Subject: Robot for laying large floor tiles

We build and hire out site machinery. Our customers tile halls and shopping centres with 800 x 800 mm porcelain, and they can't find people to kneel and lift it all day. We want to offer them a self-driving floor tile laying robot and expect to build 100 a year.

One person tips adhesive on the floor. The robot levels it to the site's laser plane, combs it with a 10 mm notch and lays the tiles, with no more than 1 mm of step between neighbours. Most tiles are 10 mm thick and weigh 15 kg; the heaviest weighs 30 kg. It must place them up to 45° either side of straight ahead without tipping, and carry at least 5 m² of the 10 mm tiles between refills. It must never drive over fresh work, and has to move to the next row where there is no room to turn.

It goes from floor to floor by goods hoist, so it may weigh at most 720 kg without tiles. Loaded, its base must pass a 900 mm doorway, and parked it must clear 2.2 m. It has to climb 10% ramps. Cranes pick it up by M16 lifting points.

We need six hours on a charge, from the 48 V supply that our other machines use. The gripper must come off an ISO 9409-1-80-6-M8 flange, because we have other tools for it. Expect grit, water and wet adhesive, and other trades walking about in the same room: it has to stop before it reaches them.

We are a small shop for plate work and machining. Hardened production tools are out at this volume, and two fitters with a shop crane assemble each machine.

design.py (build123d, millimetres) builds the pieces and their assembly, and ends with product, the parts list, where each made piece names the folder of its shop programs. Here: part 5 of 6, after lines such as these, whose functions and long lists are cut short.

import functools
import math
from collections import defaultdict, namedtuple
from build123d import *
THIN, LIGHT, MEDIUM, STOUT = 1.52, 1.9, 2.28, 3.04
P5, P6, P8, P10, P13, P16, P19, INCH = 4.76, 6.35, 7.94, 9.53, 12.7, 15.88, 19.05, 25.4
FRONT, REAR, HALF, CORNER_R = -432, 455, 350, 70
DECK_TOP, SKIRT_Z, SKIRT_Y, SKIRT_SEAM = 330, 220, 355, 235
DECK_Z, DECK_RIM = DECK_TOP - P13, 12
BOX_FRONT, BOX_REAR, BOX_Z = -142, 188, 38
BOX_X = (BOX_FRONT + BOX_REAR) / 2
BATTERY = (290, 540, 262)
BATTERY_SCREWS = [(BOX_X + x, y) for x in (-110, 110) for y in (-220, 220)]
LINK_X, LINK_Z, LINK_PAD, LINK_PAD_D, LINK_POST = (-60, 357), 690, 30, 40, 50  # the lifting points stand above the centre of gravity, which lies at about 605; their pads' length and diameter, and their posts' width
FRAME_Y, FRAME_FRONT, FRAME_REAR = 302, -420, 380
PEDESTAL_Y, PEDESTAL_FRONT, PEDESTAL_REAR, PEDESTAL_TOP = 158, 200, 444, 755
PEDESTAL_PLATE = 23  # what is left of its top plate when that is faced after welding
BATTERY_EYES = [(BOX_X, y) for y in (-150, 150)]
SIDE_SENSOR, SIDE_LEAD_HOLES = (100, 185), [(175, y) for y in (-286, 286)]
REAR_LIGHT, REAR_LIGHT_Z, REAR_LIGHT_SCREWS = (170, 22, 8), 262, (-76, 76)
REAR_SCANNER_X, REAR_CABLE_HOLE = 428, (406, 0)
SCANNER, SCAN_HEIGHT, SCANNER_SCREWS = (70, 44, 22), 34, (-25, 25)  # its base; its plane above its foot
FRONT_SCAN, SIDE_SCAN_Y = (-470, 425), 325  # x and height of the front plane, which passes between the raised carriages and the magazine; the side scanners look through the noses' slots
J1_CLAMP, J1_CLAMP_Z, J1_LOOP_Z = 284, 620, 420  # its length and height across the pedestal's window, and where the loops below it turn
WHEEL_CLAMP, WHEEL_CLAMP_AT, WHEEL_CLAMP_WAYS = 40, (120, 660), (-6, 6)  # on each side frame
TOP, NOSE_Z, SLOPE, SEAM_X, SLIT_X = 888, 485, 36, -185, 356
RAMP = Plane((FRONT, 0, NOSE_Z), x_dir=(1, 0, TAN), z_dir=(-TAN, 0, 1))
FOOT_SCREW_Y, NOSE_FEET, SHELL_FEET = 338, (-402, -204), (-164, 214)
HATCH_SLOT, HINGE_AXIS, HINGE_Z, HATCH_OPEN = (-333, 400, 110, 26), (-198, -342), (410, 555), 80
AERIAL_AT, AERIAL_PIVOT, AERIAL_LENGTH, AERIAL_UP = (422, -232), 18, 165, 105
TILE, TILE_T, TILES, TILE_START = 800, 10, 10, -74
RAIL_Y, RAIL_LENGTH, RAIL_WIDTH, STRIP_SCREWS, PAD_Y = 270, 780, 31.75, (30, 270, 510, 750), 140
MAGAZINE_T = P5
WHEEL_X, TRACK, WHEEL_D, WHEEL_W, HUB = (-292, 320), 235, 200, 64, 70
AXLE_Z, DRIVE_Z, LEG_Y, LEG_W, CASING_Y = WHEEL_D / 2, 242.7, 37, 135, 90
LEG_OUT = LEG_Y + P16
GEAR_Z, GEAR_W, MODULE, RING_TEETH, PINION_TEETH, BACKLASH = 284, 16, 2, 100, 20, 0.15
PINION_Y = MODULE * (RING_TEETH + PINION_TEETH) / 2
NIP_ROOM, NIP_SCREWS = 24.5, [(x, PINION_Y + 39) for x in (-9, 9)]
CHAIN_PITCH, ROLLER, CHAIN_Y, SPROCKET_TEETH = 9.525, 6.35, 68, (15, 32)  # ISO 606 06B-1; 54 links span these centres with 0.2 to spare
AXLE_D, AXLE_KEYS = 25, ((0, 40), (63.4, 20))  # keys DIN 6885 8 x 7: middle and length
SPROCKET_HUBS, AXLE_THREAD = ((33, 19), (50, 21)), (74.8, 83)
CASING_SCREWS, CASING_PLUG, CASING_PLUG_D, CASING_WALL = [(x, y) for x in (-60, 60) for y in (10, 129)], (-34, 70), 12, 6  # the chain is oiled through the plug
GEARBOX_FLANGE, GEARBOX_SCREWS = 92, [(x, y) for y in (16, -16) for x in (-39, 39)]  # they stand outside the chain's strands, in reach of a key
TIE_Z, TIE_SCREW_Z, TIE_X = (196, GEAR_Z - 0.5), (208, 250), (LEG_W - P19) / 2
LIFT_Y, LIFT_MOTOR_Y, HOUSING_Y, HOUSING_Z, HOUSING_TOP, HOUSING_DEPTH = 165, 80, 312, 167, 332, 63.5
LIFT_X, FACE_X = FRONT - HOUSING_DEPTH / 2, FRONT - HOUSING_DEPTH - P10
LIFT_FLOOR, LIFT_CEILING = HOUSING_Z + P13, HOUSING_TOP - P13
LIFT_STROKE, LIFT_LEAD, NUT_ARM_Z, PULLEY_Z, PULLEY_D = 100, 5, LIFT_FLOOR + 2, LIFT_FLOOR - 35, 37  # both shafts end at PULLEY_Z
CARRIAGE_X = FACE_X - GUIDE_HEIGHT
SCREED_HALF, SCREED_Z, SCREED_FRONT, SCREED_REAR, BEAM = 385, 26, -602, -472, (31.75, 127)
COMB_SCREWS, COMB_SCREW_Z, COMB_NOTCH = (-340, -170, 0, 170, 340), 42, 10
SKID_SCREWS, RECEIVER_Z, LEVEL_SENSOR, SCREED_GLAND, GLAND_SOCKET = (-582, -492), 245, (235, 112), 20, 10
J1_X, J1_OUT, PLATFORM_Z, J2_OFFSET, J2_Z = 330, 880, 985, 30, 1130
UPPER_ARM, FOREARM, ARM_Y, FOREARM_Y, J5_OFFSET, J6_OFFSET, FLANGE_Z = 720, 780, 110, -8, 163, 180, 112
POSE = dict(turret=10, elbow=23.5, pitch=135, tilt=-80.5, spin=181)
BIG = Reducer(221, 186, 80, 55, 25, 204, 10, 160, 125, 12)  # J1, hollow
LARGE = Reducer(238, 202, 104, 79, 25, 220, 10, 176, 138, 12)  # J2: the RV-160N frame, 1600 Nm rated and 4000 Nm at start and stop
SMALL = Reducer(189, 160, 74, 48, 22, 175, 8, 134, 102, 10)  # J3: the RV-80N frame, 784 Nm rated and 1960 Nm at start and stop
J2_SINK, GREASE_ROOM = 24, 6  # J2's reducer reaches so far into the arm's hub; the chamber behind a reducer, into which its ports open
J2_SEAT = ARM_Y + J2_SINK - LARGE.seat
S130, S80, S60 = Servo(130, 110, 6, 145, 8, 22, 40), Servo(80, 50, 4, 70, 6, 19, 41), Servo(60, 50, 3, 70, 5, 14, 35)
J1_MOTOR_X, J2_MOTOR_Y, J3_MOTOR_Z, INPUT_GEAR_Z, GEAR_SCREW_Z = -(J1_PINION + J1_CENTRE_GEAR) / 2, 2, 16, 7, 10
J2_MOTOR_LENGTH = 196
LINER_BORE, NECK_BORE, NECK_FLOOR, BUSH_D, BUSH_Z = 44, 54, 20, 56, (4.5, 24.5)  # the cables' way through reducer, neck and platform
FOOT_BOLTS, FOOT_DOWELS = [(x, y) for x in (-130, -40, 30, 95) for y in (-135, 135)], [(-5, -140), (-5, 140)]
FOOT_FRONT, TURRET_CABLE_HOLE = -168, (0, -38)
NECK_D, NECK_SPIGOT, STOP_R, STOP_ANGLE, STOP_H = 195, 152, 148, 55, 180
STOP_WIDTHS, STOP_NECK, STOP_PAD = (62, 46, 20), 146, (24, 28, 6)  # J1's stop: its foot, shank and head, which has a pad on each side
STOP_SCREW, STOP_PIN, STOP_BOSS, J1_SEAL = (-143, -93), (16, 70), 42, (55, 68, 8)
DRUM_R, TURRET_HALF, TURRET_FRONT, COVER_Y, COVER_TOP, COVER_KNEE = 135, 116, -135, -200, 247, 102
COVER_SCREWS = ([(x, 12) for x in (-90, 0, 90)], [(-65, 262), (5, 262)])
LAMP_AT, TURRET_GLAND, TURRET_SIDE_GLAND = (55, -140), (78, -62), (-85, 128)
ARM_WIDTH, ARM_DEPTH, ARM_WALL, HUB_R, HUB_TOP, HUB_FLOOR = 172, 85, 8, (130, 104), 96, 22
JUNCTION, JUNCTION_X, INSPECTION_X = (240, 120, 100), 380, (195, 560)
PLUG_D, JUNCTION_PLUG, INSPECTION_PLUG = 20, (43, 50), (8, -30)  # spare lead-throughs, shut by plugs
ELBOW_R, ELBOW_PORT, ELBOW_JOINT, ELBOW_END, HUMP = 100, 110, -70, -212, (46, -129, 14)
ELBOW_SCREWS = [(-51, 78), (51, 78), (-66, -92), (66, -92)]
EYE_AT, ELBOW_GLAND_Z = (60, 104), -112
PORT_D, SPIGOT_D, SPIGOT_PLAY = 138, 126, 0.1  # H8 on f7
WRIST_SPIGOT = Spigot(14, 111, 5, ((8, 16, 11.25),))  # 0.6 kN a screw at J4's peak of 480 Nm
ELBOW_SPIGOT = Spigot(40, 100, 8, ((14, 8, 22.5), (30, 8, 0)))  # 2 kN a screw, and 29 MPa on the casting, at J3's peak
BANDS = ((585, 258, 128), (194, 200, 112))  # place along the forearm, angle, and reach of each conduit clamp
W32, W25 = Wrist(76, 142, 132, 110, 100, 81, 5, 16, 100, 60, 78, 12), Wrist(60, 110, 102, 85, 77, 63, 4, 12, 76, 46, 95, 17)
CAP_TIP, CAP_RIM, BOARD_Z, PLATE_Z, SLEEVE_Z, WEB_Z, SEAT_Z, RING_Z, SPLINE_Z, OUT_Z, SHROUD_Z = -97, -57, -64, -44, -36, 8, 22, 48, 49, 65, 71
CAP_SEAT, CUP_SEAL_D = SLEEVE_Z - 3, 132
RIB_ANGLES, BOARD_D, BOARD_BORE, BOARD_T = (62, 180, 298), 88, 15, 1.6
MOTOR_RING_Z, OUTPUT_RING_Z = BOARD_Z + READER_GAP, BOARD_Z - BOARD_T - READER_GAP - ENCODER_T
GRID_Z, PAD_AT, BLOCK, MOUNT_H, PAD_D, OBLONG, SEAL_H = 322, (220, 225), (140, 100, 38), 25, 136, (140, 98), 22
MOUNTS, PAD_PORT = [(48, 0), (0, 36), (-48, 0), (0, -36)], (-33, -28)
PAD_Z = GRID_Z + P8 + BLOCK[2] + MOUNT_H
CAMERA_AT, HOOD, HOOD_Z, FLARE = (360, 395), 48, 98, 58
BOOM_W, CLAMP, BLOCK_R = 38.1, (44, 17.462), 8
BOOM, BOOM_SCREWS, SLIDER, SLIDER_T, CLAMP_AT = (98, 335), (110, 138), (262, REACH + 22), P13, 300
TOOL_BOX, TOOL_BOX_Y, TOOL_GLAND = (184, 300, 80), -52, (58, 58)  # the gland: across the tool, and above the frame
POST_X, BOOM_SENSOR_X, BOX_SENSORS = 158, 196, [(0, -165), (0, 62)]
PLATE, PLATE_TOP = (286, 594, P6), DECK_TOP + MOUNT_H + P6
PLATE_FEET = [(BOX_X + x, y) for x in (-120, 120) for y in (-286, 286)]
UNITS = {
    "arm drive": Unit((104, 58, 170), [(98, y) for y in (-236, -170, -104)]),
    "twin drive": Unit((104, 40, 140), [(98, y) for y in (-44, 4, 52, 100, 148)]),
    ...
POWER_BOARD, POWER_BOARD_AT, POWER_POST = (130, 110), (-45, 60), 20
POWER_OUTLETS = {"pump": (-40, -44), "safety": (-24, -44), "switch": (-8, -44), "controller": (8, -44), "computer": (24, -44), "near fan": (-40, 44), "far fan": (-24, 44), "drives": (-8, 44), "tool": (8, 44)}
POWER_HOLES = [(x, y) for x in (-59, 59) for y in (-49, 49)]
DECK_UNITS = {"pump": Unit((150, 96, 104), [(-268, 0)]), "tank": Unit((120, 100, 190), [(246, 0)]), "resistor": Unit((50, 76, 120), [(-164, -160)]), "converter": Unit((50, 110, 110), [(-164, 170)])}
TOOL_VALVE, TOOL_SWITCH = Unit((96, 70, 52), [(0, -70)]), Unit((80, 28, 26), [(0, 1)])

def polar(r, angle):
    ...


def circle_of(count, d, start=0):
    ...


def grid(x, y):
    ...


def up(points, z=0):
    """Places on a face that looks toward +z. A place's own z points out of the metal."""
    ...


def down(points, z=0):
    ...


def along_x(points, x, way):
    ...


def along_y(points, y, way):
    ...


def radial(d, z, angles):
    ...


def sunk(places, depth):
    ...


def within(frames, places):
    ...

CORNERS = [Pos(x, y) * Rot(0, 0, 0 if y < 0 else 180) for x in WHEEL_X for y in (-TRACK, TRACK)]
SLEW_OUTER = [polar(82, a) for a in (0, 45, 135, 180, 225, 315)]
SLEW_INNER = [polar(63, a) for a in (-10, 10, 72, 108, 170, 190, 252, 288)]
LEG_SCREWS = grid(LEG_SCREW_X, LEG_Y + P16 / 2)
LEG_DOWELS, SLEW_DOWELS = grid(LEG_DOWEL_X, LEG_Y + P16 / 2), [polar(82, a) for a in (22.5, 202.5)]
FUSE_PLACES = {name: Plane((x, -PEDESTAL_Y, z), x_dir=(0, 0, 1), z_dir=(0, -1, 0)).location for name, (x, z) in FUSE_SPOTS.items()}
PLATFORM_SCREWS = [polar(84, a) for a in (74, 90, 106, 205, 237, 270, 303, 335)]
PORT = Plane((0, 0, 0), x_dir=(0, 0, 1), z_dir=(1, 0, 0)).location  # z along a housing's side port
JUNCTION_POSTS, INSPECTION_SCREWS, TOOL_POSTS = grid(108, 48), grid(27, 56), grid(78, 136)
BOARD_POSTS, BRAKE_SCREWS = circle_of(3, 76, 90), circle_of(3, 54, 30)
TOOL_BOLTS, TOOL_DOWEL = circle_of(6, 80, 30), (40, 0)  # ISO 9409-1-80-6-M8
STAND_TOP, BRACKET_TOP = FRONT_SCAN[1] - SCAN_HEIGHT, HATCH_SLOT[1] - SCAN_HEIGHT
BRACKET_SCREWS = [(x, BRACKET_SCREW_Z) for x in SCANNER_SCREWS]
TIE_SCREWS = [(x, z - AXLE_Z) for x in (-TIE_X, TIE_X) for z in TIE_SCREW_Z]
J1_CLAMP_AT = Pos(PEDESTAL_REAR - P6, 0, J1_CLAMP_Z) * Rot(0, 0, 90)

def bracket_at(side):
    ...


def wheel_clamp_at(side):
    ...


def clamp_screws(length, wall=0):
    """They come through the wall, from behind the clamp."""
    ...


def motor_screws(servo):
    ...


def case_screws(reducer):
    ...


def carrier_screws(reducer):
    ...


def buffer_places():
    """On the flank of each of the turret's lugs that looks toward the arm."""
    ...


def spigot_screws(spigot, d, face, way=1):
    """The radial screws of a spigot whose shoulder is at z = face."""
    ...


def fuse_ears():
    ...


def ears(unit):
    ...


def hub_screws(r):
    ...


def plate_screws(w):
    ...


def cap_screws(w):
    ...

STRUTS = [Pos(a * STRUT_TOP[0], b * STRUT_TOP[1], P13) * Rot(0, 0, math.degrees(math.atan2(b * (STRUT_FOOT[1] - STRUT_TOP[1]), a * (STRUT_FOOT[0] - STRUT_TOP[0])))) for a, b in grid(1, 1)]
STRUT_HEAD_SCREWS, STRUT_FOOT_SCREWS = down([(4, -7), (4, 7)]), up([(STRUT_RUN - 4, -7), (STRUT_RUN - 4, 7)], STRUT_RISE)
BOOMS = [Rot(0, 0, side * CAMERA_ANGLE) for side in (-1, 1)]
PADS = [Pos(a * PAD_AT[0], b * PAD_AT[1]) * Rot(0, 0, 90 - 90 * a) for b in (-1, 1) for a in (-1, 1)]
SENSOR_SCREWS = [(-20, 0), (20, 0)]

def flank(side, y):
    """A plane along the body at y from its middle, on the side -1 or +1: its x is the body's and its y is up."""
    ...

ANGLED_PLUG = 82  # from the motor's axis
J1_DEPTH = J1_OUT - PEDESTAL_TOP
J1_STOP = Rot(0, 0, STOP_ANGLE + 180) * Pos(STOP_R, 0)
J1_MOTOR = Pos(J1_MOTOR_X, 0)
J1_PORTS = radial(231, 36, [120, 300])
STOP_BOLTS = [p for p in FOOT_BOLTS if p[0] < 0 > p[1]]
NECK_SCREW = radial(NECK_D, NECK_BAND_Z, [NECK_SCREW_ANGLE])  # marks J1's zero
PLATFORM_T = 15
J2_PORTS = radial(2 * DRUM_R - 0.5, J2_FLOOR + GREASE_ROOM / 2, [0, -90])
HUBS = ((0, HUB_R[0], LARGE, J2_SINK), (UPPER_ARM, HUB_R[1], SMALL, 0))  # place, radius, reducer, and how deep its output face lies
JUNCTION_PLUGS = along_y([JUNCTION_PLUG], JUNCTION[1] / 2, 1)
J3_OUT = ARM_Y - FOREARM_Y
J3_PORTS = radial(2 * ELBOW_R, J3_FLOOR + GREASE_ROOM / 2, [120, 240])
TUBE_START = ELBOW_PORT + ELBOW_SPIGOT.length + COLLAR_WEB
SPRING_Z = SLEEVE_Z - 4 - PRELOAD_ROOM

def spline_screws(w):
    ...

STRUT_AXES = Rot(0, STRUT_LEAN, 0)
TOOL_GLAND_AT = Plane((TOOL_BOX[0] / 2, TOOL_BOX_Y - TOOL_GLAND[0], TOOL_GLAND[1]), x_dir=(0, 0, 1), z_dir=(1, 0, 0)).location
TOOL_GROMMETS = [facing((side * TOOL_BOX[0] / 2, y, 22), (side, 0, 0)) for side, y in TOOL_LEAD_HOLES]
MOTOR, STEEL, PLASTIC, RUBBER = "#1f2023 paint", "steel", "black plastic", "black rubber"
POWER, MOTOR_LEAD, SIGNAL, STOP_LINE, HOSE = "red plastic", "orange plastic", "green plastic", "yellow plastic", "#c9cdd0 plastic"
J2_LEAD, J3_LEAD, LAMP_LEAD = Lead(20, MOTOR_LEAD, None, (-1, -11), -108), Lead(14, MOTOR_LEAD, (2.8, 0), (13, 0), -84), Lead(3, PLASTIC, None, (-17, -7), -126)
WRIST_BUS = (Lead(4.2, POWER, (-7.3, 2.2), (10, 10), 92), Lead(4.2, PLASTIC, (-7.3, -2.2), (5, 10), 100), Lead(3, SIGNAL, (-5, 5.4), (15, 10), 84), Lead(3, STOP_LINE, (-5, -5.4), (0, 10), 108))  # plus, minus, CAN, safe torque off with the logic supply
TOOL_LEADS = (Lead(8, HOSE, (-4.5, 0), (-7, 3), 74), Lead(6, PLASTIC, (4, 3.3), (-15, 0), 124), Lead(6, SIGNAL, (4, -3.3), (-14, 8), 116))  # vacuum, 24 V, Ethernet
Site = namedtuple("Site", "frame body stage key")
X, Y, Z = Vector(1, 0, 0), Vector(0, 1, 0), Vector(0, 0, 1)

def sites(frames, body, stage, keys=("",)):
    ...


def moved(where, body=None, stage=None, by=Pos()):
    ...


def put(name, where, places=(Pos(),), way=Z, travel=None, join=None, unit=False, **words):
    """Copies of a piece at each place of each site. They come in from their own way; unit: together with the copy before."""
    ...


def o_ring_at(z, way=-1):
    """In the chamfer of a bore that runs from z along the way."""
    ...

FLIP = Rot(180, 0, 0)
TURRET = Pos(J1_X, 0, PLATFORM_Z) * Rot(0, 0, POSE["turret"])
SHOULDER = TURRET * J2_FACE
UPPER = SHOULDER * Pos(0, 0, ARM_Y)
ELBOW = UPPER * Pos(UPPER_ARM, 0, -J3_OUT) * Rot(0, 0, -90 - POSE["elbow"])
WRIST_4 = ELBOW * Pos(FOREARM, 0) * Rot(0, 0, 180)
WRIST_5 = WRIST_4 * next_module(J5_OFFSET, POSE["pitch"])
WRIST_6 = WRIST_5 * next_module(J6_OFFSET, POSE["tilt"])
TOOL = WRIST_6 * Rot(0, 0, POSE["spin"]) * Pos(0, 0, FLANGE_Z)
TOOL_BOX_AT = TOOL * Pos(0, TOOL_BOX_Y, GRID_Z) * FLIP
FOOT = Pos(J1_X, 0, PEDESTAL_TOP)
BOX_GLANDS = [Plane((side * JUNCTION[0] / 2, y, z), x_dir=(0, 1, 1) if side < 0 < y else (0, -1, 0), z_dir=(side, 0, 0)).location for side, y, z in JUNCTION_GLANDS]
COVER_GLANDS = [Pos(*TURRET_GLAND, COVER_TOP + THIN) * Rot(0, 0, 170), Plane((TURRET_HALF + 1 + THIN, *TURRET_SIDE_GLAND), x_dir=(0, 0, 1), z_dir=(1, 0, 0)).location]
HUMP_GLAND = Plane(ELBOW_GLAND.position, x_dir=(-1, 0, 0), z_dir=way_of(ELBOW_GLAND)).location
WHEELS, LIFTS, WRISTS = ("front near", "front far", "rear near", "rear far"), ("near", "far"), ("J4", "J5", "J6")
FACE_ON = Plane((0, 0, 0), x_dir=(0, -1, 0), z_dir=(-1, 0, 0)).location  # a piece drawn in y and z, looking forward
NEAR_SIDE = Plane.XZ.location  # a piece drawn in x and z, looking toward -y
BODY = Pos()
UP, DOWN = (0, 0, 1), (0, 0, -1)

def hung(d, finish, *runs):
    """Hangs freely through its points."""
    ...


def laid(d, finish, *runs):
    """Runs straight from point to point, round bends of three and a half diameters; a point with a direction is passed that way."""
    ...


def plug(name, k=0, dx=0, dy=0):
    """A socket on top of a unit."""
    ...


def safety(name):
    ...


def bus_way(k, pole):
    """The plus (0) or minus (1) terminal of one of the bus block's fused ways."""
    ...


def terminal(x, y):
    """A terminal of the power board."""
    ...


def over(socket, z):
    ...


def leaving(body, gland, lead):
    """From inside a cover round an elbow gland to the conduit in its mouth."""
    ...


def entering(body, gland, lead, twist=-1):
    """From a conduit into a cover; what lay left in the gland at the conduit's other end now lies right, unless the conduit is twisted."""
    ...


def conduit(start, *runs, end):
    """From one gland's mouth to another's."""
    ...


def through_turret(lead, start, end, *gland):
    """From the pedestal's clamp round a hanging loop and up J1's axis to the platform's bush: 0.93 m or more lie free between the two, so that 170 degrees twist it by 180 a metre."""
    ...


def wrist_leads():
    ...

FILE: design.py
def arm_leads():
    (top_x, top_y), (side_y, side_z), box = TURRET_GLAND, TURRET_SIDE_GLAND, UPPER * Pos(JUNCTION_X, 0) * FLIP
    top, side = (("turret", TURRET * gland) for gland in COVER_GLANDS)
    tool_in, motor_in, tool_out, motor_out = (("upper arm", box * gland) for gland in BOX_GLANDS)
    hump = "forearm", ELBOW * HUMP_GLAND
    j1_plug, j2_plug = (J1_X + J1_MOTOR_X - 62, 0, PEDESTAL_TOP - 162), (ANGLED_PLUG - J2_OFFSET, J2_MOTOR_Y + 50 - J2_MOTOR_LENGTH, J2_Z - PLATFORM_Z)
    round_motor = lambda lead, socket, z, x=170: (socket, over(socket, z), (x, lead.in_clamp, z))
    bus_starts = [round_motor(*words) for words in zip(WRIST_BUS, (bus_way(8, 0), bus_way(8, 1), plug("controller", dx=14, dy=-6), safety("wrist")), (678, 684, 690, 696))]
    tool_starts = ((plug("tank"), over(plug("tank"), 550), (315, TOOL_LEADS[0].in_clamp, 550), (315, TOOL_LEADS[0].in_clamp, 670)), round_motor(TOOL_LEADS[1], terminal(*POWER_OUTLETS["tool"]), 660), round_motor(TOOL_LEADS[2], plug("switch", dx=14), 669))
    under_top = lambda lead, z: (*tuple((COVER_GLANDS[0] * Pos(-lead.in_gland[1], lead.in_gland[0])).position)[:2], z)
    return [
        laid(14, MOTOR_LEAD, plug("arm drive", 2), over(plug("arm drive", 2), j1_plug[2]), (plug("arm drive")[0] + 20, 0, j1_plug[2]), j1_plug),
        through_turret(J2_LEAD, round_motor(J2_LEAD, plug("arm drive", 1), 702, 200), [(24, -56, 81, 0.62, -0.3, 0.72), (50, -96, 131, 0.2, -0.85, 0.5), (*j2_plug, 0, -1, 0)]),
        through_turret(J3_LEAD, round_motor(J3_LEAD, plug("arm drive", 0), 682, 195), [(48, -42, 90, 0.7, -0.15, 0.7), (*under_top(J3_LEAD, 170), *UP)], leaving(*top, J3_LEAD)),
        *(through_turret(lead, start, [(30 + lead.in_bore[0], -18, 56 - lead.in_bore[0]), (82 + lead.in_gland[1], -24, 76 - lead.in_gland[1]), under_top(lead, 190)], leaving(*top, lead)) for lead, start in zip(WRIST_BUS, bus_starts)),
        *(through_turret(lead, start, [(lead.in_bore[0] - 10, y, z), (70 + lead.in_gland[1], y, z), (76 + lead.in_gland[1], side_y - lead.in_gland[0], side_z - lead.in_gland[1])], leaving(*side, lead))
          for lead, start, (y, z) in zip(TOOL_LEADS, tool_starts, ((-92, 58), (-104, 50), (-104, 68)))),
        through_turret(LAMP_LEAD, round_motor(LAMP_LEAD, safety("lamp"), 660), [(-40, -118, 39), (92, -125, 39), (92, -125, 216), (*LAMP_AT, 216), (*LAMP_AT, COVER_TOP + THIN - 12)]),
        *(laid(lead.d, lead.finish, entering(*tool_in, lead), leaving(*tool_out, lead)) for lead in TOOL_LEADS),
        *(laid(lead.d, lead.finish, entering(*motor_in, lead, 1), leaving(*motor_out, lead)) for lead in (J3_LEAD, *WRIST_BUS)),
        hung(J3_LEAD.d, J3_LEAD.finish, entering(*hump, J3_LEAD, 1), ("forearm", ELBOW, (0, -98, -130.4, 0, 2, -2.2), (0, -63, J3_MOTOR_Z - 162, 0, 1, 0))),
        *wrist_leads(),
        # Across J2 the conduits are 720 and 920 long. At the end of its range their mouths lie 435 and 380 apart, and the way round the cover takes 630 and 550
        conduit(side, ("turret", TURRET, (175, -54, 239)), ("upper arm", TURRET, (294, 124, 261), (273, 189, 307), (207, 191, 355), (79, 51, 371)), end=tool_in),
        conduit(top, ("turret", TURRET, (-142, -93, 283), (-212, -168, 178), (-222, -145, 99), (-209, -72, 69), (-189, -7, 111), (-152, 3, 333)), end=motor_in),
        conduit(motor_out, ("upper arm", box, (155, -185, -12), (183, -276, 44), (240, -261, 145)), end=hump),
        conduit(tool_out, ("upper arm", box, (164, -197, 78), (206, -252, 162), (219, -197, 254)),
                ("forearm", ELBOW, (-8, -182, -153), (BANDS[1][0], *polar(BANDS[1][2], BANDS[1][1]), 1, 0, 0), (288, -72, -70), (408, 57, -180), (532, 56, -163), (BANDS[0][0], *polar(BANDS[0][2], BANDS[0][1]), 0, *polar(1, BANDS[0][1] - 90))),
                ("forearm", BODY, (-131, -206, 1514), (-29, -137, 1400), (-64, -60, 1358)), ("gripper", BODY, (-243, 7, 1436), (-298, 15, 1423)),
                ("gripper", TOOL, (-66, 0, P13 + 23.5, 1, 0, 0), (55, 5, 34), (123, 34, 89)), end=("gripper", TOOL_BOX_AT * TOOL_GLAND_AT)),
    ]


def gripper_leads():
    on_tool = lambda d, finish, *points: laid(d, finish, ("gripper", TOOL, *points))
    valve_y, half, wall, z = TOOL_VALVE.spots[0][1], TOOL_VALVE.size[1] / 2, TOOL_BOX[0] / 2, GRID_Z - 22
    switch_y, switch_z = TOOL_SWITCH.spots[0][1], GRID_Z - TOOL_SWITCH.size[2]
    leads = []
    for a, b in grid(1, 1):
        hole, x, y, low = TOOL_BOX_Y + 100 * b, a * PAD_AT[0], b * PAD_AT[1], PAD_Z - 12
        for d, finish, turned, start, level, end_x in ((8, HOSE, a, (45, 40), z + 2.5, 42), (4, RUBBER, -a, (16, 16), z - 4, 34)):
            aside = -turned * b  # -1: round the inside of the pad, +1: round the frame's outer edge
            corner = (x - a * (start[0] + 80 - start[1] if aside > 0 else 78), y + b * aside * (80 if aside > 0 else 73))
            leads.append(on_tool(d, finish, (x - a * start[0], y + b * aside * start[1], low), (*corner, low), (*corner, level), *([(corner[0], hole, level)] if abs(corner[1] - hole) > 1 else []), (a * end_x, hole, level), (a * end_x, valve_y + b * half, level)))
    for b in (-1, 1):
        hood = Pos(CAMERA_AT[0], b * CAMERA_AT[1], -P13)
        leads += [hung(5, RUBBER, ("gripper", TOOL * hood, (0, -b * 22, 40, 0, -b, 0), (-25, -b * 75, 75)),
                       ("gripper", TOOL, (265, b * 265, 30), (150, b * 135, 28), (112, b * 58, 75), (104, b * 10 - 32, 200), (124, b * 3 - 32, 270), (wall, b * 3 - 32, z + 2, -1, 0, 0), (28, switch_y + b * 3 + 2, z - 1.5, -1, 0, 0))),
                  laid(2.5, RUBBER, ("gripper", TOOL * hood, (0, -b * 21.5, 60), (0, -b * 21.5, HOOD_Z + P13 + THIN)))]
    gland, ends = ("gripper", TOOL_BOX_AT * TOOL_GLAND_AT), ([(44, 10, 276), (42, valve_y + half, 284)], [(33, 10, 272), (33, valve_y + half, 284)], [(44, 22, 258), (14, switch_y, 258), (14, switch_y, switch_z)])
    return [*leads,
            hung(4, RUBBER, ("gripper", TOOL, (BOOM_SENSOR_X - 28, -8, 45, -1, 0, 0), (118, -14, 85), (112, -46, 200), (122, -34, 268), (wall, -32, z - 3.5, -1, 0, 0), (60, -36, z - 3.5), (48, -40, z - 3.5))),
            on_tool(4, RUBBER, (POST_X, 0, GRID_Z - 3), (POST_X, 0, GRID_Z + 24), (24, -20, GRID_Z + 24), (24, -20, switch_z - 22), (-8, switch_y, switch_z - 22), (-8, switch_y, switch_z)),
            on_tool(4, SIGNAL, (-20, switch_y, switch_z), (-20, switch_y, switch_z - 16), (-20, valve_y + half, switch_z - 16)),
            *(on_tool(4, RUBBER, (x, y - math.copysign(18, y), 290), (x, valve_y + math.copysign(half, y), 290)) for x, y in BOX_SENSORS),
            *(laid(lead.d, lead.finish, entering(*gland, lead), ("gripper", TOOL, (end[0][0] + 6, TOOL_GLAND[0] - lead.in_gland[0], GRID_Z - TOOL_GLAND[1] + lead.in_gland[1]), *end)) for lead, end in zip(TOOL_LEADS, ends))]


if __name__ == "__main__":
    chassis, steering, inside, shell, magazine, tiles = (sites(Pos(), "chassis", stage) for stage in ("weldment", "steering", "inside", "shell", "magazine", "tiles"))
    corner = sites(CORNERS, "chassis", "steering", WHEELS)
    steer_motor = sites([Pos(x, y, DECK_TOP) * Rot(0, 0, 0 if x < 0 else 180) * FLIP for x in WHEEL_X for y in (PINION_Y - TRACK, TRACK - PINION_Y)], "chassis", "steering", WHEELS)
    pinion = moved(steer_motor, "pinion ", by=Rot(0, 0, 180 / PINION_TEETH))
    fork = sites(CORNERS, "fork ", "wheel module ", WHEELS)
    leg = moved(fork, by=Pos(0, -LEG_Y, AXLE_Z) * NEAR_SIDE)
    other_leg = moved(fork, by=Rot(0, 0, 180) * Pos(0, -LEG_Y, AXLE_Z) * NEAR_SIDE)
    gearbox = moved(leg, by=Pos(0, DRIVE_Z - AXLE_Z))
    axle = moved(fork, "wheel ", by=Pos(0, 0, AXLE_Z) * NEAR_SIDE)
    chain_side, axle_aside = moved(axle, stage="chain "), moved(axle, stage="axle ")
    slewing = moved(fork, stage="chain ", by=Pos(0, 0, GEAR_Z + GEAR_W))
    plate = sites(Pos(0, 0, PLATE_TOP), "chassis", "electrical plate")
    foot, base = sites(FOOT, "chassis", "arm base"), sites(FOOT, "chassis", "J1 on")
    j1_out = sites(FOOT * Pos(0, 0, J1_DEPTH) * Rot(0, 0, POSE["turret"]), "turret", "J1 on")
    turret, shoulder, upper = sites(TURRET, "turret", "arm"), sites(SHOULDER, "turret", "arm"), sites(UPPER, "upper arm", "arm")
    elbow, forearm = sites(ELBOW, "forearm", "elbow"), sites(ELBOW, "forearm", "forearm")
    turret_cover, junction = moved(turret, stage="turret cover"), moved(upper, stage="junction box", by=Pos(JUNCTION_X, 0) * FLIP)
    elbow_cover, arm_last = moved(elbow, stage="elbow cover"), moved(upper, stage="arm covers")
    housing = [Site(frame, body, f"module {key}", key) for frame, body, key in zip((WRIST_4, WRIST_5, WRIST_6), ("forearm", "wrist", "hand"), WRISTS)]
    output = [s._replace(frame=s.frame * Rot(0, 0, POSE[angle]), body=body) for s, angle, body in zip(housing, ("pitch", "tilt", "spin"), ("wrist", "hand", "gripper"))]
    rotor = moved(housing, "rotor ")
    rotor_aside, closing, closing_rotor, closing_output = moved(rotor, stage="rotor "), moved(housing, stage="closing "), moved(rotor, stage="closing "), moved(output, stage="closing ")
    tool, tool_last = sites(TOOL, "gripper", "gripper"), sites(TOOL, "gripper", "gripper on")
    pad = sites([TOOL * p * Pos(0, 0, PAD_Z) * FLIP for p in PADS], "gripper", "pad ", "1234")
    hood = sites([TOOL * Pos(CAMERA_AT[0], side * CAMERA_AT[1], -P13) * Rot(0, 0, 90 * side) for side in (-1, 1)], "gripper", "boom ", LIFTS)
    boom = sites([TOOL * b * FLIP for b in BOOMS], "gripper", "boom ", LIFTS)
    tool_box = sites(TOOL_BOX_AT, "gripper", "tool box")
    spreader, screed = sites(Pos(), "chassis", "spreader"), sites(Pos(), "screed", "screed")
    lift = sites([Pos(LIFT_X, side * LIFT_Y) for side in (-1, 1)], "chassis", "spreader", LIFTS)
    lift_motor = sites([Pos(LIFT_X, side * LIFT_MOTOR_Y, LIFT_FLOOR) * FLIP * Rot(0, 0, 90 + 90 * side) for side in (-1, 1)], "chassis", "spreader", LIFTS)
    carriage = sites([Pos(CARRIAGE_X, side * LIFT_Y) * FACE_ON for side in (-1, 1)], "carriage ", "screed", LIFTS)
    aerial = sites(Pos(*AERIAL_AT, TOP + THIN) * Rot(0, 0, 90), "chassis", "near roof")
    rear_scanner = Pos(REAR_SCANNER_X, 0, SKIRT_Z)
    front_scanner, side_scanner = sites(Pos(FRONT_SCAN[0], 0), "chassis", "front scanner"), sites([bracket_at(side) for side in (-1, 1)], "chassis", "side scanner ", LIFTS)
    on_bracket, wheel_clamps = Pos(0, SIDE_SCAN_Y - FRAME_Y - P6, BRACKET_TOP), [wheel_clamp_at(side) for side in (-1, 1)]
    screw_end, rotor_end = moved(lift, "lift screw ", "spreader lid", Pos(0, 0, PULLEY_Z)), moved(lift_motor, "lift rotor ", "spreader lid", Pos(0, 0, LIFT_FLOOR - PULLEY_Z) * FLIP)
    face, face_on = moved(spreader, stage="housing face", by=Pos(FACE_X + P10, 0) * FACE_ON), moved(spreader, stage="face on")
    nose, side_shell, rear = (sites(Pos(), "chassis", stage) for stage in ("near nose", "near shell", "rear panel"))
    hinges = [Pos(*HINGE_AXIS, z) for z in HINGE_Z]
    gland_nut = lambda places: [p * Pos(0, 0, -THIN) * FLIP for p in places]
    links = [Plane((x, side * (FRAME_Y + P6 + P16 + LINK_PAD), LINK_Z), x_dir=(-side, 0, 0), z_dir=(0, side, 0)).location for x in LINK_X for side in (-1, 1)]
    rails = [RAMP.location * Pos(TILE_START + 6, y, MAGAZINE_T) for y in (-RAIL_Y, RAIL_Y)]
    stops = [RAMP.location * Plane((TILE_START - P5, y, 0), x_dir=(0, 1, 0), z_dir=(1, 0, 0)).location for y in (-PAD_Y, PAD_Y)]
    port_ring = lambda spigot, face: within(PORT, spigot_screws(spigot, PORT_D, face))
    feet = lambda side, xs: up([(x, side * FOOT_SCREW_Y) for x in xs], DECK_TOP + THIN)
    on_side = lambda points, side: [p for p in points if p[0] * side > 0]
    stop_post = J1_STOP * Pos(0, 0, 25 + P19)
    skid_screws = [p for side in (-1, 1) for p in along_y([(x, COMB_SCREW_Z) for x in SKID_SCREWS], side * (SCREED_HALF + STOUT + P6), side)]
    comb_screws = along_x([(y, COMB_SCREW_Z) for y in COMB_SCREWS], SCREED_FRONT - LIGHT, -1)
    gear_screw = radial(S130.shaft + 8, INPUT_GEAR_Z + GEAR_SCREW_Z, [90])
    guard = moved(spreader, stage="spreader lid", by=Pos(LIFT_X, 0, HOUSING_Z) * FLIP)

    assembly = Compound(children=[
        *put("Deck", chassis, [Pos(0, 0, DECK_Z)]),  # Deck
        *put("Battery box", chassis, way=-Z, join=("weld", "Deck")),  # Battery box
        *put("Front beam", chassis, [Plane.YZ.offset(FRONT).location], -Z, join=("weld", "Deck")),  # Front beam
        *put("Side plate", chassis, [flank(-1, SKIRT_Y - P5).location, flank(1, SKIRT_Y).location], -Y, join=[("weld", "Deck"), ("weld", "Battery box"), ("weld", "Front beam")]),  # Side plate
        *put("Rear skirt", chassis, way=-Z, join=("weld", "Deck")),  # Rear skirt
        *put("Scanner shelf", chassis, [rear_scanner], -Z, join=("weld", "Rear skirt")),  # Scanner shelf
        *put("Pedestal", chassis, join=("weld", "Deck")),  # Pedestal
        *put("Pedestal top", chassis, [FOOT * Pos(0, 0, -PEDESTAL_PLATE)], join=("weld", "Pedestal")),  # Pedestal top
        *put("Near frame", chassis, join=("weld", "Deck")),  # Near frame
        *put("Far frame", chassis, join=("weld", "Deck")),  # Far frame
        *put("Lifting post", chassis, sunk(links[::2], LINK_PAD + P16), join=[("weld", "Deck"), ("weld", "Near frame")]),  # Lifting post
        *put("Lifting post", chassis, sunk(links[1::2], LINK_PAD + P16), join=[("weld", "Deck"), ("weld", "Far frame")]),  # Lifting post
        *put("Link pad", chassis, sunk(links[::2] + links[1::2], LINK_PAD), join=("weld", "Lifting post")),  # Link pad
        *put("Bumper", steering, way=-Z, travel=300, join=("glue", "Rear skirt")),  # Bumper
        *put("Scanner", steering, [rear_scanner * Rot(0, 0, 90) * FLIP]),  # Scanner
        *put("Cap screw M4x12", steering, within(rear_scanner, up([(0, y) for y in SCANNER_SCREWS], P5)), travel=130),  # Cap screw M4x12
        *put("Rear light", steering, [Plane.YZ.offset(REAR + SKIRT_Y - HALF).location * Pos(0, REAR_LIGHT_Z)]),  # Rear light
        *put("Button screw M4x8", steering, along_x([(y, REAR_LIGHT_Z) for y in REAR_LIGHT_SCREWS], REAR + SKIRT_Y - HALF + 3, 1)),  # Button screw M4x8
        *put("Side sensor", steering, [p for side in (-1, 1) for p in along_y([SIDE_SENSOR], side * SKIRT_Y, side)]),  # Side sensor
        *put("Module dowel", corner, up(SLEW_DOWELS, DECK_TOP - 20), join=("press", "Deck")),  # Module dowel
        *put("Steering motor", steer_motor, path=[[0, 0, 60], [-100, 0, 0], [-100, 0, 200]]),  # Steering motor
        *put("Steering rotor", pinion, unit=True),  # Steering rotor
        *put("Cap screw M5x25", corner, within(Pos(0, PINION_Y), down(motor_screws(S60), DECK_Z))),  # Cap screw M5x25
        *put("Steering pinion", pinion, [Pos(0, 0, DECK_TOP - GEAR_Z) * FLIP], -Z),  # Steering pinion
        *put("Set screw M5x8", pinion, within(Pos(0, 0, DECK_TOP - GEAR_Z) * FLIP, radial(S60.shaft + 16, 25, [90]))),  # Set screw M5x8
        *put("Pinion guard", corner, way=-Z),  # Pinion guard
        *put("Button screw M5x10", corner, down(NIP_SCREWS, DECK_Z - THIN)),  # Button screw M5x10

        *put("Fork leg", leg),  # Fork leg
        *put("Wheel motor", gearbox, way=-Z),  # Wheel motor
        *put("Wheel motor shaft", moved(gearbox, "drive shaft "), unit=True),  # Wheel motor shaft
        *put("Steering gear", fork, [Pos(0, 0, GEAR_Z)], travel=260),  # Steering gear
        *put("Fork leg", other_leg),  # Fork leg
        *put("Module dowel", fork, up(LEG_DOWELS, GEAR_Z - 10), travel=40, join=("press", "Steering gear")),  # Module dowel
        *put("Cap screw M8x20", fork, up(LEG_SCREWS, GEAR_Z + GEAR_W - 8.5)),  # Cap screw M8x20
        *put("Slewing inner ring", moved(slewing, stage="wheel module "), travel=260),  # Slewing inner ring

        *put("Slewing outer ring", moved(slewing, "chassis", "wheel module "), unit=True),  # Slewing outer ring
        *put("Cap screw M8x20", fork, down(SLEW_INNER, GEAR_Z + 8.5)),  # Cap screw M8x20
        *put("Fork tie", fork, [Rot(0, 0, a) * Plane.YZ.offset(TIE_X - P19 / 2).location for a in (0, 180)]),  # Fork tie
        *put("Cap screw M8x25", leg + other_leg, up(TIE_SCREWS, P16 - 8.5)),  # Cap screw M8x25
        *put("Washer M6", gearbox, up(GEARBOX_SCREWS[:2], P16)),  # Washer M6
        *put("Cap screw M6x30", gearbox, up(GEARBOX_SCREWS[:2], P16 + 1.6)),  # Cap screw M6x30
        *put("Wheel", axle, way=-Y),  # Wheel
        *put("Axle", axle_aside),  # Axle
        *put("Inner ring 6005", axle_aside, [Pos(0, 0, -LEG_OUT)], travel=150),  # Inner ring 6005
        *put("Outer ring 6005", moved(axle_aside, "fork "), [Pos(0, 0, -LEG_OUT)], unit=True),  # Outer ring 6005
        *put("Axle spacer", axle_aside, [Pos(0, 0, 12 - LEG_OUT)], travel=140),  # Axle spacer
        *put("Wheel key", axle_aside, [Plane((AXLE_D / 2 - 4, 0, AXLE_KEYS[0][0]), x_dir=(0, 0, 1), z_dir=(1, 0, 0)).location]),  # Wheel key
        *put("Axle spacer", chain_side, [Pos(0, 0, HUB / 2)], travel=60),  # Axle spacer
        *put("Inner ring 6005", chain_side, [Pos(0, 0, LEG_OUT - 12)], travel=60),  # Inner ring 6005
        *put("Outer ring 6005", moved(chain_side, "fork "), [Pos(0, 0, LEG_OUT - 12)], unit=True),  # Outer ring 6005
        *put("Sprocket key", chain_side, [Plane((AXLE_D / 2 - 4, 0, AXLE_KEYS[1][0]), x_dir=(0, 0, 1), z_dir=(1, 0, 0)).location]),  # Sprocket key
        *put("Wheel sprocket", chain_side, [Pos(0, 0, LEG_OUT)], travel=40),  # Wheel sprocket
        *put("Axle nut", chain_side, [Pos(0, 0, LEG_OUT + SPROCKET_HUBS[1][1])]),  # Axle nut
        *put("Drive sprocket", moved(gearbox, "drive shaft ", "chain "), [Pos(0, 0, P16)], travel=40),  # Drive sprocket
        *put("Set screw M5x6", moved(gearbox, "drive shaft ", "chain "), radial(S80.shaft + 12, P16 + 5.5, [180]), travel=60),  # Set screw M5x6
        *put("Chain", moved(chain_side, "fork "), [Pos(0, 0, CHAIN_Y)], in_place="opened"),  # Chain
        # The gearbox is pushed up until the chain is taut, and then all four screws are tightened
        *put("Washer M6", moved(gearbox, stage="chain "), up(GEARBOX_SCREWS[2:], P16)),  # Washer M6
        *put("Cap screw M6x30", moved(gearbox, stage="chain "), up(GEARBOX_SCREWS[2:], P16 + 1.6)),  # Cap screw M6x30
        *put("Chain casing", moved(leg, stage="chain "), [Pos(0, 0, P16)]),  # Chain casing
        *put("Casing plug", moved(leg, stage="chain "), up([CASING_PLUG], CASING_Y - LEG_Y), join=("snap", "Chain casing")),  # Casing plug
        *put("Cap screw M4x40", moved(leg, stage="chain "), up(CASING_SCREWS, CASING_Y - LEG_Y - 5)),  # Cap screw M4x40
        *put("Cap screw M8x25", moved(corner, stage="inside"), up(SLEW_OUTER, DECK_TOP)),  # Cap screw M8x25

        *put("J1 cable clamp", inside, [J1_CLAMP_AT], Y, 40),  # J1 cable clamp
        *put("Button screw M5x14", inside, within(J1_CLAMP_AT, clamp_screws(J1_CLAMP, P6))),  # Button screw M5x14
        *put("Main fuse", inside, [FUSE_PLACES["fuse"]]),  # Main fuse
        *put("Branch fuses", inside, [FUSE_PLACES["branch fuses"]]),  # Branch fuses
        *put("Cap screw M4x10", inside, sunk(fuse_ears(), -3)),  # Cap screw M4x10
        *put("Battery", moved(inside, stage="battery"), [Pos(BOX_X, 0, BOX_Z + STOUT)]),  # Battery
        *put("Eyebolt", moved(inside, stage="battery"), up(BATTERY_EYES, BOX_Z + STOUT + BATTERY[2])),  # Eyebolt
        *put("Button screw M8x16", inside, down(BATTERY_SCREWS, BOX_Z)),  # Button screw M8x16
        *put("Rubber mount", inside, up(PLATE_FEET, DECK_TOP)),  # Rubber mount
        *put("Vacuum pump", inside, up(DECK_UNITS["pump"].spots, DECK_TOP), travel=300),  # Vacuum pump
        *put("Vacuum tank", inside, up(DECK_UNITS["tank"].spots, DECK_TOP), travel=450),  # Vacuum tank
        *put("Braking resistor", inside, up(DECK_UNITS["resistor"].spots, DECK_TOP), travel=300),  # Braking resistor
        *put("Converter", inside, up(DECK_UNITS["converter"].spots, DECK_TOP), travel=300),  # Converter
        *put("Cap screw M4x12", inside, up([p for unit in DECK_UNITS.values() for p in ears(unit)], DECK_TOP + 3)),  # Cap screw M4x12
        *put("Electrical plate", plate, [Pos(0, 0, -PLATE[2])]),  # Electrical plate
        *put("Arm drive", plate, up(UNITS["arm drive"].spots)),  # Arm drive
        *put("Twin drive", plate, up(UNITS["twin drive"].spots)),  # Twin drive
        *put("Vision computer", plate, up(UNITS["computer"].spots)),  # Vision computer
        *put("Motion controller", plate, up(UNITS["controller"].spots)),  # Motion controller
        *put("Network switch", plate, up(UNITS["switch"].spots)),  # Network switch
        *put("Safety controller", plate, up(UNITS["safety"].spots)),  # Safety controller
        *put("Contactor", plate, up(UNITS["contactor"].spots)),  # Contactor
        *put("Bus block", plate, up(UNITS["bus"].spots)),  # Bus block
        *put("Tilt sensor", plate, up(UNITS["tilt sensor"].spots)),  # Tilt sensor
        *put("Precharge unit", plate, up(UNITS["precharge"].spots)),  # Precharge unit
        *put("Cap screw M4x10", plate, up([p for unit in UNITS.values() for p in ears(unit)], 3)),  # Cap screw M4x10
        *put("Board post", plate, within(Pos(*POWER_BOARD_AT), up(POWER_HOLES))),  # Board post
        *put("Power board", plate, [Pos(*POWER_BOARD_AT, POWER_POST)]),  # Power board
        *put("Cap screw M3x6", plate, within(Pos(*POWER_BOARD_AT), up(POWER_HOLES, POWER_POST + BOARD_T))),  # Cap screw M3x6
        *put("Cap screw M6x16", moved(plate, stage="plate screws"), up(PLATE_FEET)),  # Cap screw M6x16
        *put("Wheel cable clamp", moved(inside, stage="plate screws"), wheel_clamps, Y, 40),  # Wheel cable clamp
        *put("Button screw M5x14", moved(inside, stage="plate screws"), within(wheel_clamps, clamp_screws(WHEEL_CLAMP, P6))),  # Button screw M5x14
        *put("Scanner bracket", side_scanner),  # Scanner bracket
        *put("Side scanner", side_scanner, [on_bracket]),  # Side scanner
        *put("Button screw M4x10", side_scanner, within(on_bracket, down([(x, 0) for x in SCANNER_SCREWS], -MEDIUM))),  # Button screw M4x10
        *put("Button screw M5x8", moved(side_scanner, stage="side scanners on"), along_y(BRACKET_SCREWS, MEDIUM, 1)),  # Button screw M5x8
        *put("Foot dowel", moved(foot, stage="plate screws"), up(FOOT_DOWELS, -15), join=("press", "Pedestal top")),  # Foot dowel

        *put("Arm base", foot),  # Arm base
        *put("Cable tube seal", foot, [Pos(0, 0, 3)], -Z, join=("press", "Arm base")),  # Cable tube seal
        *put("Motor O-ring", foot, within(J1_MOTOR, o_ring_at(0, 1)), -Z),  # Motor O-ring
        *put("Stop foot", moved(foot, stage="turret stop"), [Pos(0, 0, 25)]),  # Stop foot
        *put("Turret stop", moved(foot, stage="turret stop"), [stop_post], join=("weld", "Stop foot")),  # Turret stop
        *put("Stop pad", moved(foot, stage="turret stop"), [stop_post * Plane((0, side * STOP_WIDTHS[2] / 2, STOP_H - STOP_PAD[1] / 2 - 2), x_dir=(1, 0, 0), z_dir=(0, side, 0)).location for side in (-1, 1)], join=("glue", "Turret stop")),  # Stop pad
        *put("Grease nipple", foot, J1_PORTS),  # Grease nipple
        *put("J1 motor", sites(FOOT * J1_MOTOR * Rot(0, 0, 180), "chassis", "J1 motor")),  # J1 motor
        *put("J1 rotor", sites(FOOT * J1_MOTOR, "rotor J1", "J1 motor"), unit=True),  # J1 rotor
        *put("J1 input gear", sites(FOOT * J1_MOTOR, "rotor J1", "J1 motor"), [Pos(0, 0, INPUT_GEAR_Z)]),  # J1 input gear
        *put("Set screw M4x4", sites(FOOT * J1_MOTOR, "rotor J1", "J1 motor"), gear_screw),  # Set screw M4x4
        *put("Cap screw M8x25", moved(foot, stage="J1 motor on"), within(J1_MOTOR, down(motor_screws(S130), -12))),  # Cap screw M8x25
        *put("Cap screw M12x40", base, up([p for p in FOOT_BOLTS if p not in STOP_BOLTS], 25)),  # Cap screw M12x40
        *put("Cap screw M12x60", base, up(STOP_BOLTS, 25 + P19)),  # Cap screw M12x60
        *put("Cap screw M12x40", base, up([STOP_SCREW], 25 + P19)),  # Cap screw M12x40
        *put("Large O-ring", base, o_ring_at(J1_DEPTH - BIG.seat)),  # Large O-ring
        *put("J1 reducer case", base, [Pos(0, 0, J1_DEPTH)], travel=200),  # J1 reducer case
        *put("J1 reducer carrier", j1_out, unit=True),  # J1 reducer carrier
        *put("Cap screw M10x45", base, up(case_screws(BIG), J1_DEPTH - BIG.seat + BIG.flange)),  # Cap screw M10x45
        *put("Neck", j1_out),  # Neck
        *put("Button screw M5x8", j1_out, NECK_SCREW),  # Button screw M5x8
        *put("Cap screw M12x40", j1_out, up(carrier_screws(BIG), NECK_FLOOR)),  # Cap screw M12x40
        *put("Cable liner", j1_out, travel=250, join=("press", "Neck")),  # Cable liner
        *put("Turret", moved(turret, stage="turret casting")),  # Turret
        *put("Stop pin", moved(turret, stage="turret casting"), up([polar(STOP_R, STOP_ANGLE)], -30), -Z, join=("press", "Turret")),  # Stop pin
        *put("Cable bush", moved(turret, stage="turret casting"), up([TURRET_CABLE_HOLE]), -Z, join=("snap", "Turret")),  # Cable bush
        *put("Cap screw M10x30", turret, up(PLATFORM_SCREWS, PLATFORM_T)),  # Cap screw M10x30
        *put("Stop buffer", shoulder, buffer_places()),  # Stop buffer
        *put("Motor O-ring", shoulder, o_ring_at(J2_MOTOR_Y, 1), -Z),  # Motor O-ring
        *put("Grease nipple", shoulder, J2_PORTS),  # Grease nipple
        *put("Shoulder O-ring", shoulder, o_ring_at(J2_SEAT), travel=60),  # Shoulder O-ring
        *put("J2 reducer case", shoulder, [Pos(0, 0, ARM_Y + J2_SINK)]),  # J2 reducer case
        *put("J2 reducer carrier", upper, [Pos(0, 0, J2_SINK)], unit=True),  # J2 reducer carrier
        *put("Cap screw M10x45", shoulder, up(case_screws(LARGE), J2_SEAT + LARGE.flange)),  # Cap screw M10x45
        *put("J2 motor", sites(SHOULDER * Pos(0, 0, J2_MOTOR_Y) * Rot(0, 0, 90), "turret", "J2 motor")),  # J2 motor
        *put("J2 rotor", sites(SHOULDER * Pos(0, 0, J2_MOTOR_Y), "rotor J2", "J2 motor"), unit=True),  # J2 rotor
        *put("J2 input gear", sites(SHOULDER * Pos(0, 0, J2_MOTOR_Y), "rotor J2", "J2 motor"), [Pos(0, 0, INPUT_GEAR_Z)]),  # J2 input gear
        *put("Set screw M4x4", sites(SHOULDER * Pos(0, 0, J2_MOTOR_Y), "rotor J2", "J2 motor"), gear_screw),  # Set screw M4x4
        *put("Cap screw M8x25", moved(shoulder, stage="J2 motor on"), down(motor_screws(S130), J2_MOTOR_Y - 12)),  # Cap screw M8x25
        *put("Upper arm", moved(upper, stage="upper arm"), travel=90),  # Upper arm
        *put("Washer M12", moved(upper, stage="upper arm"), up(carrier_screws(LARGE), J2_SINK + HUB_FLOOR), travel=80),  # Washer M12
        *put("Cap screw M12x40", moved(upper, stage="upper arm"), up(carrier_screws(LARGE), J2_SINK + HUB_FLOOR + 2.5)),  # Cap screw M12x40

        *put("Elbow", elbow),  # Elbow
        *put("Eyebolt", elbow, [Plane((EYE_AT[0], EYE_AT[1], 0), x_dir=(1, 0, 0), z_dir=(0, 1, 0)).location]),  # Eyebolt
        *put("Grease nipple", elbow, J3_PORTS),  # Grease nipple
        *put("Small O-ring", elbow, o_ring_at(J3_OUT - SMALL.seat), travel=60),  # Small O-ring
        *put("Motor O-ring", elbow, o_ring_at(J3_MOTOR_Z, 1), -Z, 110),  # Motor O-ring
        *put("J3 reducer case", elbow, [Pos(0, 0, J3_OUT)]),  # J3 reducer case
        *put("J3 reducer carrier", moved(upper, stage="elbow"), [Pos(UPPER_ARM, 0)], unit=True),  # J3 reducer carrier
        *put("Cap screw M8x40", elbow, up(case_screws(SMALL), J3_OUT - SMALL.seat + SMALL.flange)),  # Cap screw M8x40
        *put("J3 motor", moved(elbow, stage="J3 motor"), [Pos(0, 0, J3_MOTOR_Z) * Rot(0, 0, -90)]),  # J3 motor
        *put("J3 rotor", moved(elbow, "rotor J3", "J3 motor"), [Pos(0, 0, J3_MOTOR_Z)], unit=True),  # J3 rotor
        *put("J3 input gear", moved(elbow, "rotor J3", "J3 motor"), [Pos(0, 0, J3_MOTOR_Z + INPUT_GEAR_Z)]),  # J3 input gear
        *put("Set screw M4x4", moved(elbow, "rotor J3", "J3 motor", Pos(0, 0, J3_MOTOR_Z)), gear_screw),  # Set screw M4x4
        *put("Cap screw M8x25", moved(elbow, stage="J3 motor on"), down(motor_screws(S130), J3_MOTOR_Z - 12)),  # Cap screw M8x25
        *put("Elbow cover", elbow_cover, way=-Z),  # Elbow cover
        *put("Cap screw M5x20", elbow_cover, down(ELBOW_SCREWS, ELBOW_JOINT - 10)),  # Cap screw M5x20
        *put("Elbow gland", elbow_cover, [HUMP_GLAND]),  # Elbow gland
        *put("Washer M10", arm_last, within(Pos(UPPER_ARM, 0), up(carrier_screws(SMALL), HUB_FLOOR)), travel=80),  # Washer M10
        *put("Cap screw M10x40", arm_last, within(Pos(UPPER_ARM, 0), up(carrier_screws(SMALL), HUB_FLOOR + 2))),  # Cap screw M10x40
        *put("Shoulder cover", arm_last, [Pos(0, 0, HUB_TOP)]),  # Shoulder cover
        *put("Elbow hub cover", arm_last, [Pos(UPPER_ARM, 0, HUB_TOP)]),  # Elbow hub cover
        *put("Button screw M5x12", arm_last, [Pos(x, 0) * p for x, r, *_ in HUBS for p in up(hub_screws(r), HUB_TOP + STOUT)]),  # Button screw M5x12
        *put("Inspection cover", moved(upper, stage="upper arm"), down([(x, 0) for x in INSPECTION_X])),  # Inspection cover
        *put("Cover plug", moved(upper, stage="upper arm"), within(down([(x, 0) for x in INSPECTION_X]), up([INSPECTION_PLUG], STOUT)), join=("snap", "Inspection cover")),  # Cover plug
        *put("Button screw M5x10", moved(upper, stage="upper arm"), within([Pos(x, 0) for x in INSPECTION_X], down(INSPECTION_SCREWS, -STOUT))),  # Button screw M5x10
        *put("Junction post", moved(junction, stage="upper arm"), up(JUNCTION_POSTS), travel=20),  # Junction post
        *put("Junction box", junction),  # Junction box
        *put("Box plug", junction, JUNCTION_PLUGS, join=("snap", "Junction box")),  # Box plug
        *put("Elbow gland", junction, BOX_GLANDS),  # Elbow gland
        *put("Panel nut", junction, gland_nut(BOX_GLANDS)),  # Panel nut
        *put("Button screw M5x10", moved(junction, stage="cover screws"), up(JUNCTION_POSTS, JUNCTION[2] + THIN)),  # Button screw M5x10
        *put("Turret cover", turret_cover),  # Turret cover
        *put("Front cheek", turret_cover, [Plane.YZ.offset(-TURRET_HALF - 1 - THIN).location], -Z, join=("weld", "Turret cover")),  # Front cheek
        *put("Rear cheek", turret_cover, [Plane.YZ.offset(TURRET_HALF + 1).location], join=("weld", "Turret cover")),  # Rear cheek
        *put("Lamp", turret_cover, [Pos(*LAMP_AT, COVER_TOP + THIN)]),  # Lamp
        *put("Elbow gland", turret_cover, COVER_GLANDS),  # Elbow gland
        *put("Panel nut", turret_cover, gland_nut([Pos(*LAMP_AT, COVER_TOP + THIN), *COVER_GLANDS])),  # Panel nut
        *put("Button screw M5x10", moved(turret, stage="cover screws"), along_y(COVER_SCREWS[0], TURRET_FRONT - THIN, -1) + along_y(COVER_SCREWS[1], -1 - THIN, -1)),  # Button screw M5x10
        *put("Forearm tube", forearm, [PORT * Pos(0, 0, TUBE_START)]),  # Forearm tube
        *put("Elbow collar", forearm, [PORT * Pos(0, 0, ELBOW_PORT)], -Z, join=("weld", "Forearm tube")),  # Elbow collar
        *put("Forearm collar", forearm, [PORT * Pos(0, 0, FOREARM - W32.port) * FLIP], -Z, join=("weld", "Forearm tube")),  # Forearm collar
        *put("Front band clamp", forearm, [Pos(BANDS[0][0], 0) * Rot(BANDS[0][1] - 90, 0, 0) * PORT], in_place="opened", join=("clamp", "Forearm tube")),  # Front band clamp
        *put("Rear band clamp", forearm, [Pos(BANDS[1][0], 0) * Rot(BANDS[1][1] - 90, 0, 0) * PORT], in_place="opened", join=("clamp", "Forearm tube")),  # Rear band clamp
        *put("Sunk screw M8x20", moved(forearm, stage="forearm on"), port_ring(ELBOW_SPIGOT, ELBOW_PORT)),  # Sunk screw M8x20

        *put("Wrist housing", housing[:2]),  # Wrist housing
        *put("Hand housing", housing[2:]),  # Hand housing
        *put("Wrist stator", housing[:2], way=-Z, travel=90, join=("glue", "Wrist housing")),  # Wrist stator
        *put("Hand stator", housing[2:], way=-Z, travel=90, join=("glue", "Hand housing")),  # Hand stator
        *put("Rotor shaft", rotor_aside),  # Rotor shaft
        *put("Wrist rotor", rotor_aside[:2], way=-Z, travel=70, join=("glue", "Rotor shaft")),  # Wrist rotor
        *put("Hand rotor", rotor_aside[2:], way=-Z, travel=70, join=("glue", "Rotor shaft")),  # Hand rotor
        *put("Inner ring 6805", rotor_aside, [Pos(0, 0, WEB_Z), Pos(0, 0, SLEEVE_Z + 3) * FLIP], travel=65, join=("press", "Rotor shaft")),  # Inner ring 6805
        *put("Outer ring 6805", moved(housing, stage="rotor "), [Pos(0, 0, WEB_Z), Pos(0, 0, SLEEVE_Z + 3) * FLIP], unit=True),  # Outer ring 6805
        *put("Preload spring", closing, [Pos(0, 0, SPRING_Z)], -Z, 50),  # Preload spring
        *put("Wrist plate", closing[:2], way=-Z, travel=50),  # Wrist plate
        *put("Hand plate", closing[2:], way=-Z, travel=50),  # Hand plate
        *put("Cap screw M3x14", closing[:2], down(plate_screws(W32), PLATE_Z)),  # Cap screw M3x14
        *put("Cap screw M3x14", closing[2:], down(plate_screws(W25), PLATE_Z)),  # Cap screw M3x14
        *put("Wrist flexspline", closing[:2], travel=60),  # Wrist flexspline
        *put("Wrist roller outer ring", closing[:2], unit=True),  # Wrist roller outer ring
        *put("Wrist roller inner ring", closing_output[:2], unit=True),  # Wrist roller inner ring
        *put("Wrist circular spline", closing_output[:2], unit=True),  # Wrist circular spline
        *put("Wrist wave generator", closing_rotor[:2], unit=True, join=("glue", "Rotor shaft")),  # Wrist wave generator
        *put("Hand flexspline", closing[2:], travel=60),  # Hand flexspline
        *put("Hand roller outer ring", closing[2:], unit=True),  # Hand roller outer ring
        *put("Hand roller inner ring", closing_output[2:], unit=True),  # Hand roller inner ring
        *put("Hand circular spline", closing_output[2:], unit=True),  # Hand circular spline
        *put("Hand wave generator", closing_rotor[2:], unit=True, join=("glue", "Rotor shaft")),  # Hand wave generator
        *put("Cap screw M5x35", closing[:2], up(circle_of(8, W32.ring_circle, 22.5), RING_Z)),  # Cap screw M5x35
        *put("Cap screw M4x35", closing[2:], up(circle_of(8, W25.ring_circle, 22.5), RING_Z)),  # Cap screw M4x35
        *put("Wrist seal", closing[:2], [Pos(0, 0, OUT_Z + 0.5)], join=("press", "Wrist housing")),  # Wrist seal
        *put("Hand seal", closing[2:], [Pos(0, 0, OUT_Z + 0.5)], join=("press", "Hand housing")),  # Hand seal
        *put("Output cup", closing_output[:2]),  # Output cup
        *put("Tool flange", closing_output[2:]),  # Tool flange
        *put("Cap screw M5x30", closing_output[:2], up(spline_screws(W32), SHROUD_Z - 0.5)),  # Cap screw M5x30
        *put("Cap screw M4x35", closing_output[2:], up(spline_screws(W25), FLANGE_Z - 38), travel=80),  # Cap screw M4x35
        *put("Cable tube", closing_output[:2], way=-Z, join=("glue", "Output cup")),  # Cable tube
        *put("Cable tube", closing_output[2:], way=-Z, join=("glue", "Tool flange")),  # Cable tube
        *put("Outer ring 6701", closing_rotor, [Pos(0, 0, MOTOR_RING_Z)], -Z, 30, join=("press", "Rotor shaft")),  # Outer ring 6701
        *put("Inner ring 6701", closing_output, [Pos(0, 0, MOTOR_RING_Z)], unit=True, join=("glue", "Cable tube")),  # Inner ring 6701
        *put("Brake", closing, way=-Z, travel=50),  # Brake
        *put("Brake disc", closing_rotor, unit=True),  # Brake disc
        *put("Cap screw M3x20", closing, down(BRAKE_SCREWS, PLATE_Z - 12)),  # Cap screw M3x20
        *put("Motor encoder ring", closing_rotor, [Pos(0, 0, MOTOR_RING_Z)], -Z, 30, join=("glue", "Rotor shaft")),  # Motor encoder ring
        *put("Board post", closing, down(BOARD_POSTS, PLATE_Z)),  # Board post
        *put("Wrist board", closing, down([(0, 0)], BOARD_Z), travel=25),  # Wrist board
        *put("Cap screw M3x6", closing, down(BOARD_POSTS, BOARD_Z - BOARD_T)),  # Cap screw M3x6
        *put("Output encoder ring", closing_output, [Pos(0, 0, OUTPUT_RING_Z)], -Z, join=("glue", "Cable tube")),  # Output encoder ring
        *put("Wrist cap", closing[:2], way=-Z),  # Wrist cap
        *put("Hand cap", closing[2:], way=-Z),  # Hand cap
        *put("Cap screw M3x10", closing[:2], down(cap_screws(W32), CAP_SEAT), travel=75),  # Cap screw M3x10
        *put("Cap screw M3x10", closing[2:], down(cap_screws(W25), CAP_SEAT), travel=75),  # Cap screw M3x10
        *put("Sunk screw M5x12", moved(housing[:2], stage="joined "), port_ring(WRIST_SPIGOT, W32.port), travel=14),  # Sunk screw M5x12
        *put("Sunk screw M5x12", moved(housing[2:], stage="joined "), port_ring(WRIST_SPIGOT, W25.port), travel=14),  # Sunk screw M5x12

        *put("Gripper frame", tool),  # Gripper frame
        *put("Tool valve", tool, down(TOOL_VALVE.spots, GRID_Z)),  # Tool valve
        *put("Tool switch", tool, down(TOOL_SWITCH.spots, GRID_Z)),  # Tool switch
        *put("Cap screw M4x10", tool, down(ears(TOOL_VALVE) + ears(TOOL_SWITCH), GRID_Z - 3)),  # Cap screw M4x10
        *put("Height sensor", tool, down(BOX_SENSORS, GRID_Z)),  # Height sensor
        *put("Edge camera", tool, down([(POST_X, 0)], GRID_Z)),  # Edge camera
        *put("Cap screw M4x16", tool, within([Pos(*p) for p in BOX_SENSORS], up(SENSOR_SCREWS, GRID_Z + P8)) + up([(POST_X + a, a) for a in (-15, 15)], GRID_Z + P8)),  # Cap screw M4x16
        *put("Tool box post", moved(tool_box, stage="gripper"), up(TOOL_POSTS), travel=20),  # Tool box post
        *put("Tool box", tool_box),  # Tool box
        *put("Elbow gland", tool_box, [TOOL_GLAND_AT]),  # Elbow gland
        *put("Panel nut", tool_box, gland_nut([TOOL_GLAND_AT])),  # Panel nut
        *put("Box grommet", tool_box, TOOL_GROMMETS, join=("snap", "Tool box")),  # Box grommet
        *put("Button screw M5x10", moved(tool_box, stage="tool box on"), up(TOOL_POSTS, TOOL_BOX[2] + THIN)),  # Button screw M5x10
        *put("Sunk screw M6x20", moved(tool, stage="frame on"), [p * Pos(0, 0, P8) for p in within(STRUTS, STRUT_FOOT_SCREWS)]),  # Sunk screw M6x20
        *put("Top plate", moved(tool, stage="gripper top"), way=-Z),  # Top plate
        *put("Strut", moved(tool, stage="gripper top"), [s * STRUT_AXES for s in STRUTS], travel=40),  # Strut
        *put("Cap screw M6x25", moved(tool, stage="gripper top"), sunk(within(STRUTS, STRUT_HEAD_SCREWS), -P13)),  # Cap screw M6x25
        *put("Centring ring", moved(tool, stage="gripper top"), way=-Z, join=("glue", "Top plate")),  # Centring ring
        *put("Tool dowel", moved(tool, stage="gripper top"), up([TOOL_DOWEL], -8), -Z, join=("press", "Top plate")),  # Tool dowel
        *put("Conduit clip", moved(tool, stage="gripper top"), [Pos(-66, 0, P13)], travel=15),  # Conduit clip
        *put("Height sensor", moved(tool, stage="gripper top"), [Pos(BOOM_SENSOR_X, 0, P13)], Y),  # Height sensor
        *put("Cap screw M4x20", moved(tool, stage="gripper top"), within(Pos(BOOM_SENSOR_X, 0), down(SENSOR_SCREWS))),  # Cap screw M4x20
        *put("Round pad", pad[:2], [FLIP]),  # Round pad
        *put("Oblong pad", pad[2:], [FLIP]),  # Oblong pad
        *put("Round seal", pad[:2], [FLIP * Pos(0, 0, P13)], join=("glue", "Round pad")),  # Round seal
        *put("Oblong seal", pad[2:], [FLIP * Pos(0, 0, P13)], join=("glue", "Oblong pad")),  # Oblong seal
        *put("Push-in elbow", pad, [Pos(PAD_PORT[0], -PAD_PORT[1]) * Rot(0, 0, 135)]),  # Push-in elbow
        *put("Vibrator", pad),  # Vibrator
        *put("Rubber mount", pad, up(MOUNTS)),  # Rubber mount
        *put("Pad block", pad, [Pos(0, 0, MOUNT_H + BLOCK[2]) * FLIP], -Z),  # Pad block
        *put("Cap screw M6x55", moved(pad, stage="pads on"), up(MOUNTS, PAD_Z - GRID_Z), travel=60),  # Cap screw M6x55
        *put("Boom", boom),  # Boom
        *put("Cap screw M6x16", moved(boom, stage="booms on"), up([(r, 0) for r in BOOM_SCREWS], P13 - 6.5)),  # Cap screw M6x16
        *put("Boom slider", boom, [Pos(0, 0, P13)]),  # Boom slider
        *put("Boom clamp", boom, [Pos(CLAMP_AT, 0, P13)], join=("clamp", "Boom slider")),  # Boom clamp
        *put("Cap screw M5x30", boom, up([(CLAMP_AT, -13), (CLAMP_AT, 13)], P13 + 1 + CLAMP[1])),  # Cap screw M5x30
        *put("Camera channel", moved(hood, stage="hood ")),  # Camera channel
        *put("Camera hood", moved(hood, stage="hood "), [Pos(0, 0, HOOD_Z + P13)], join=("weld", "Camera channel")),  # Camera hood
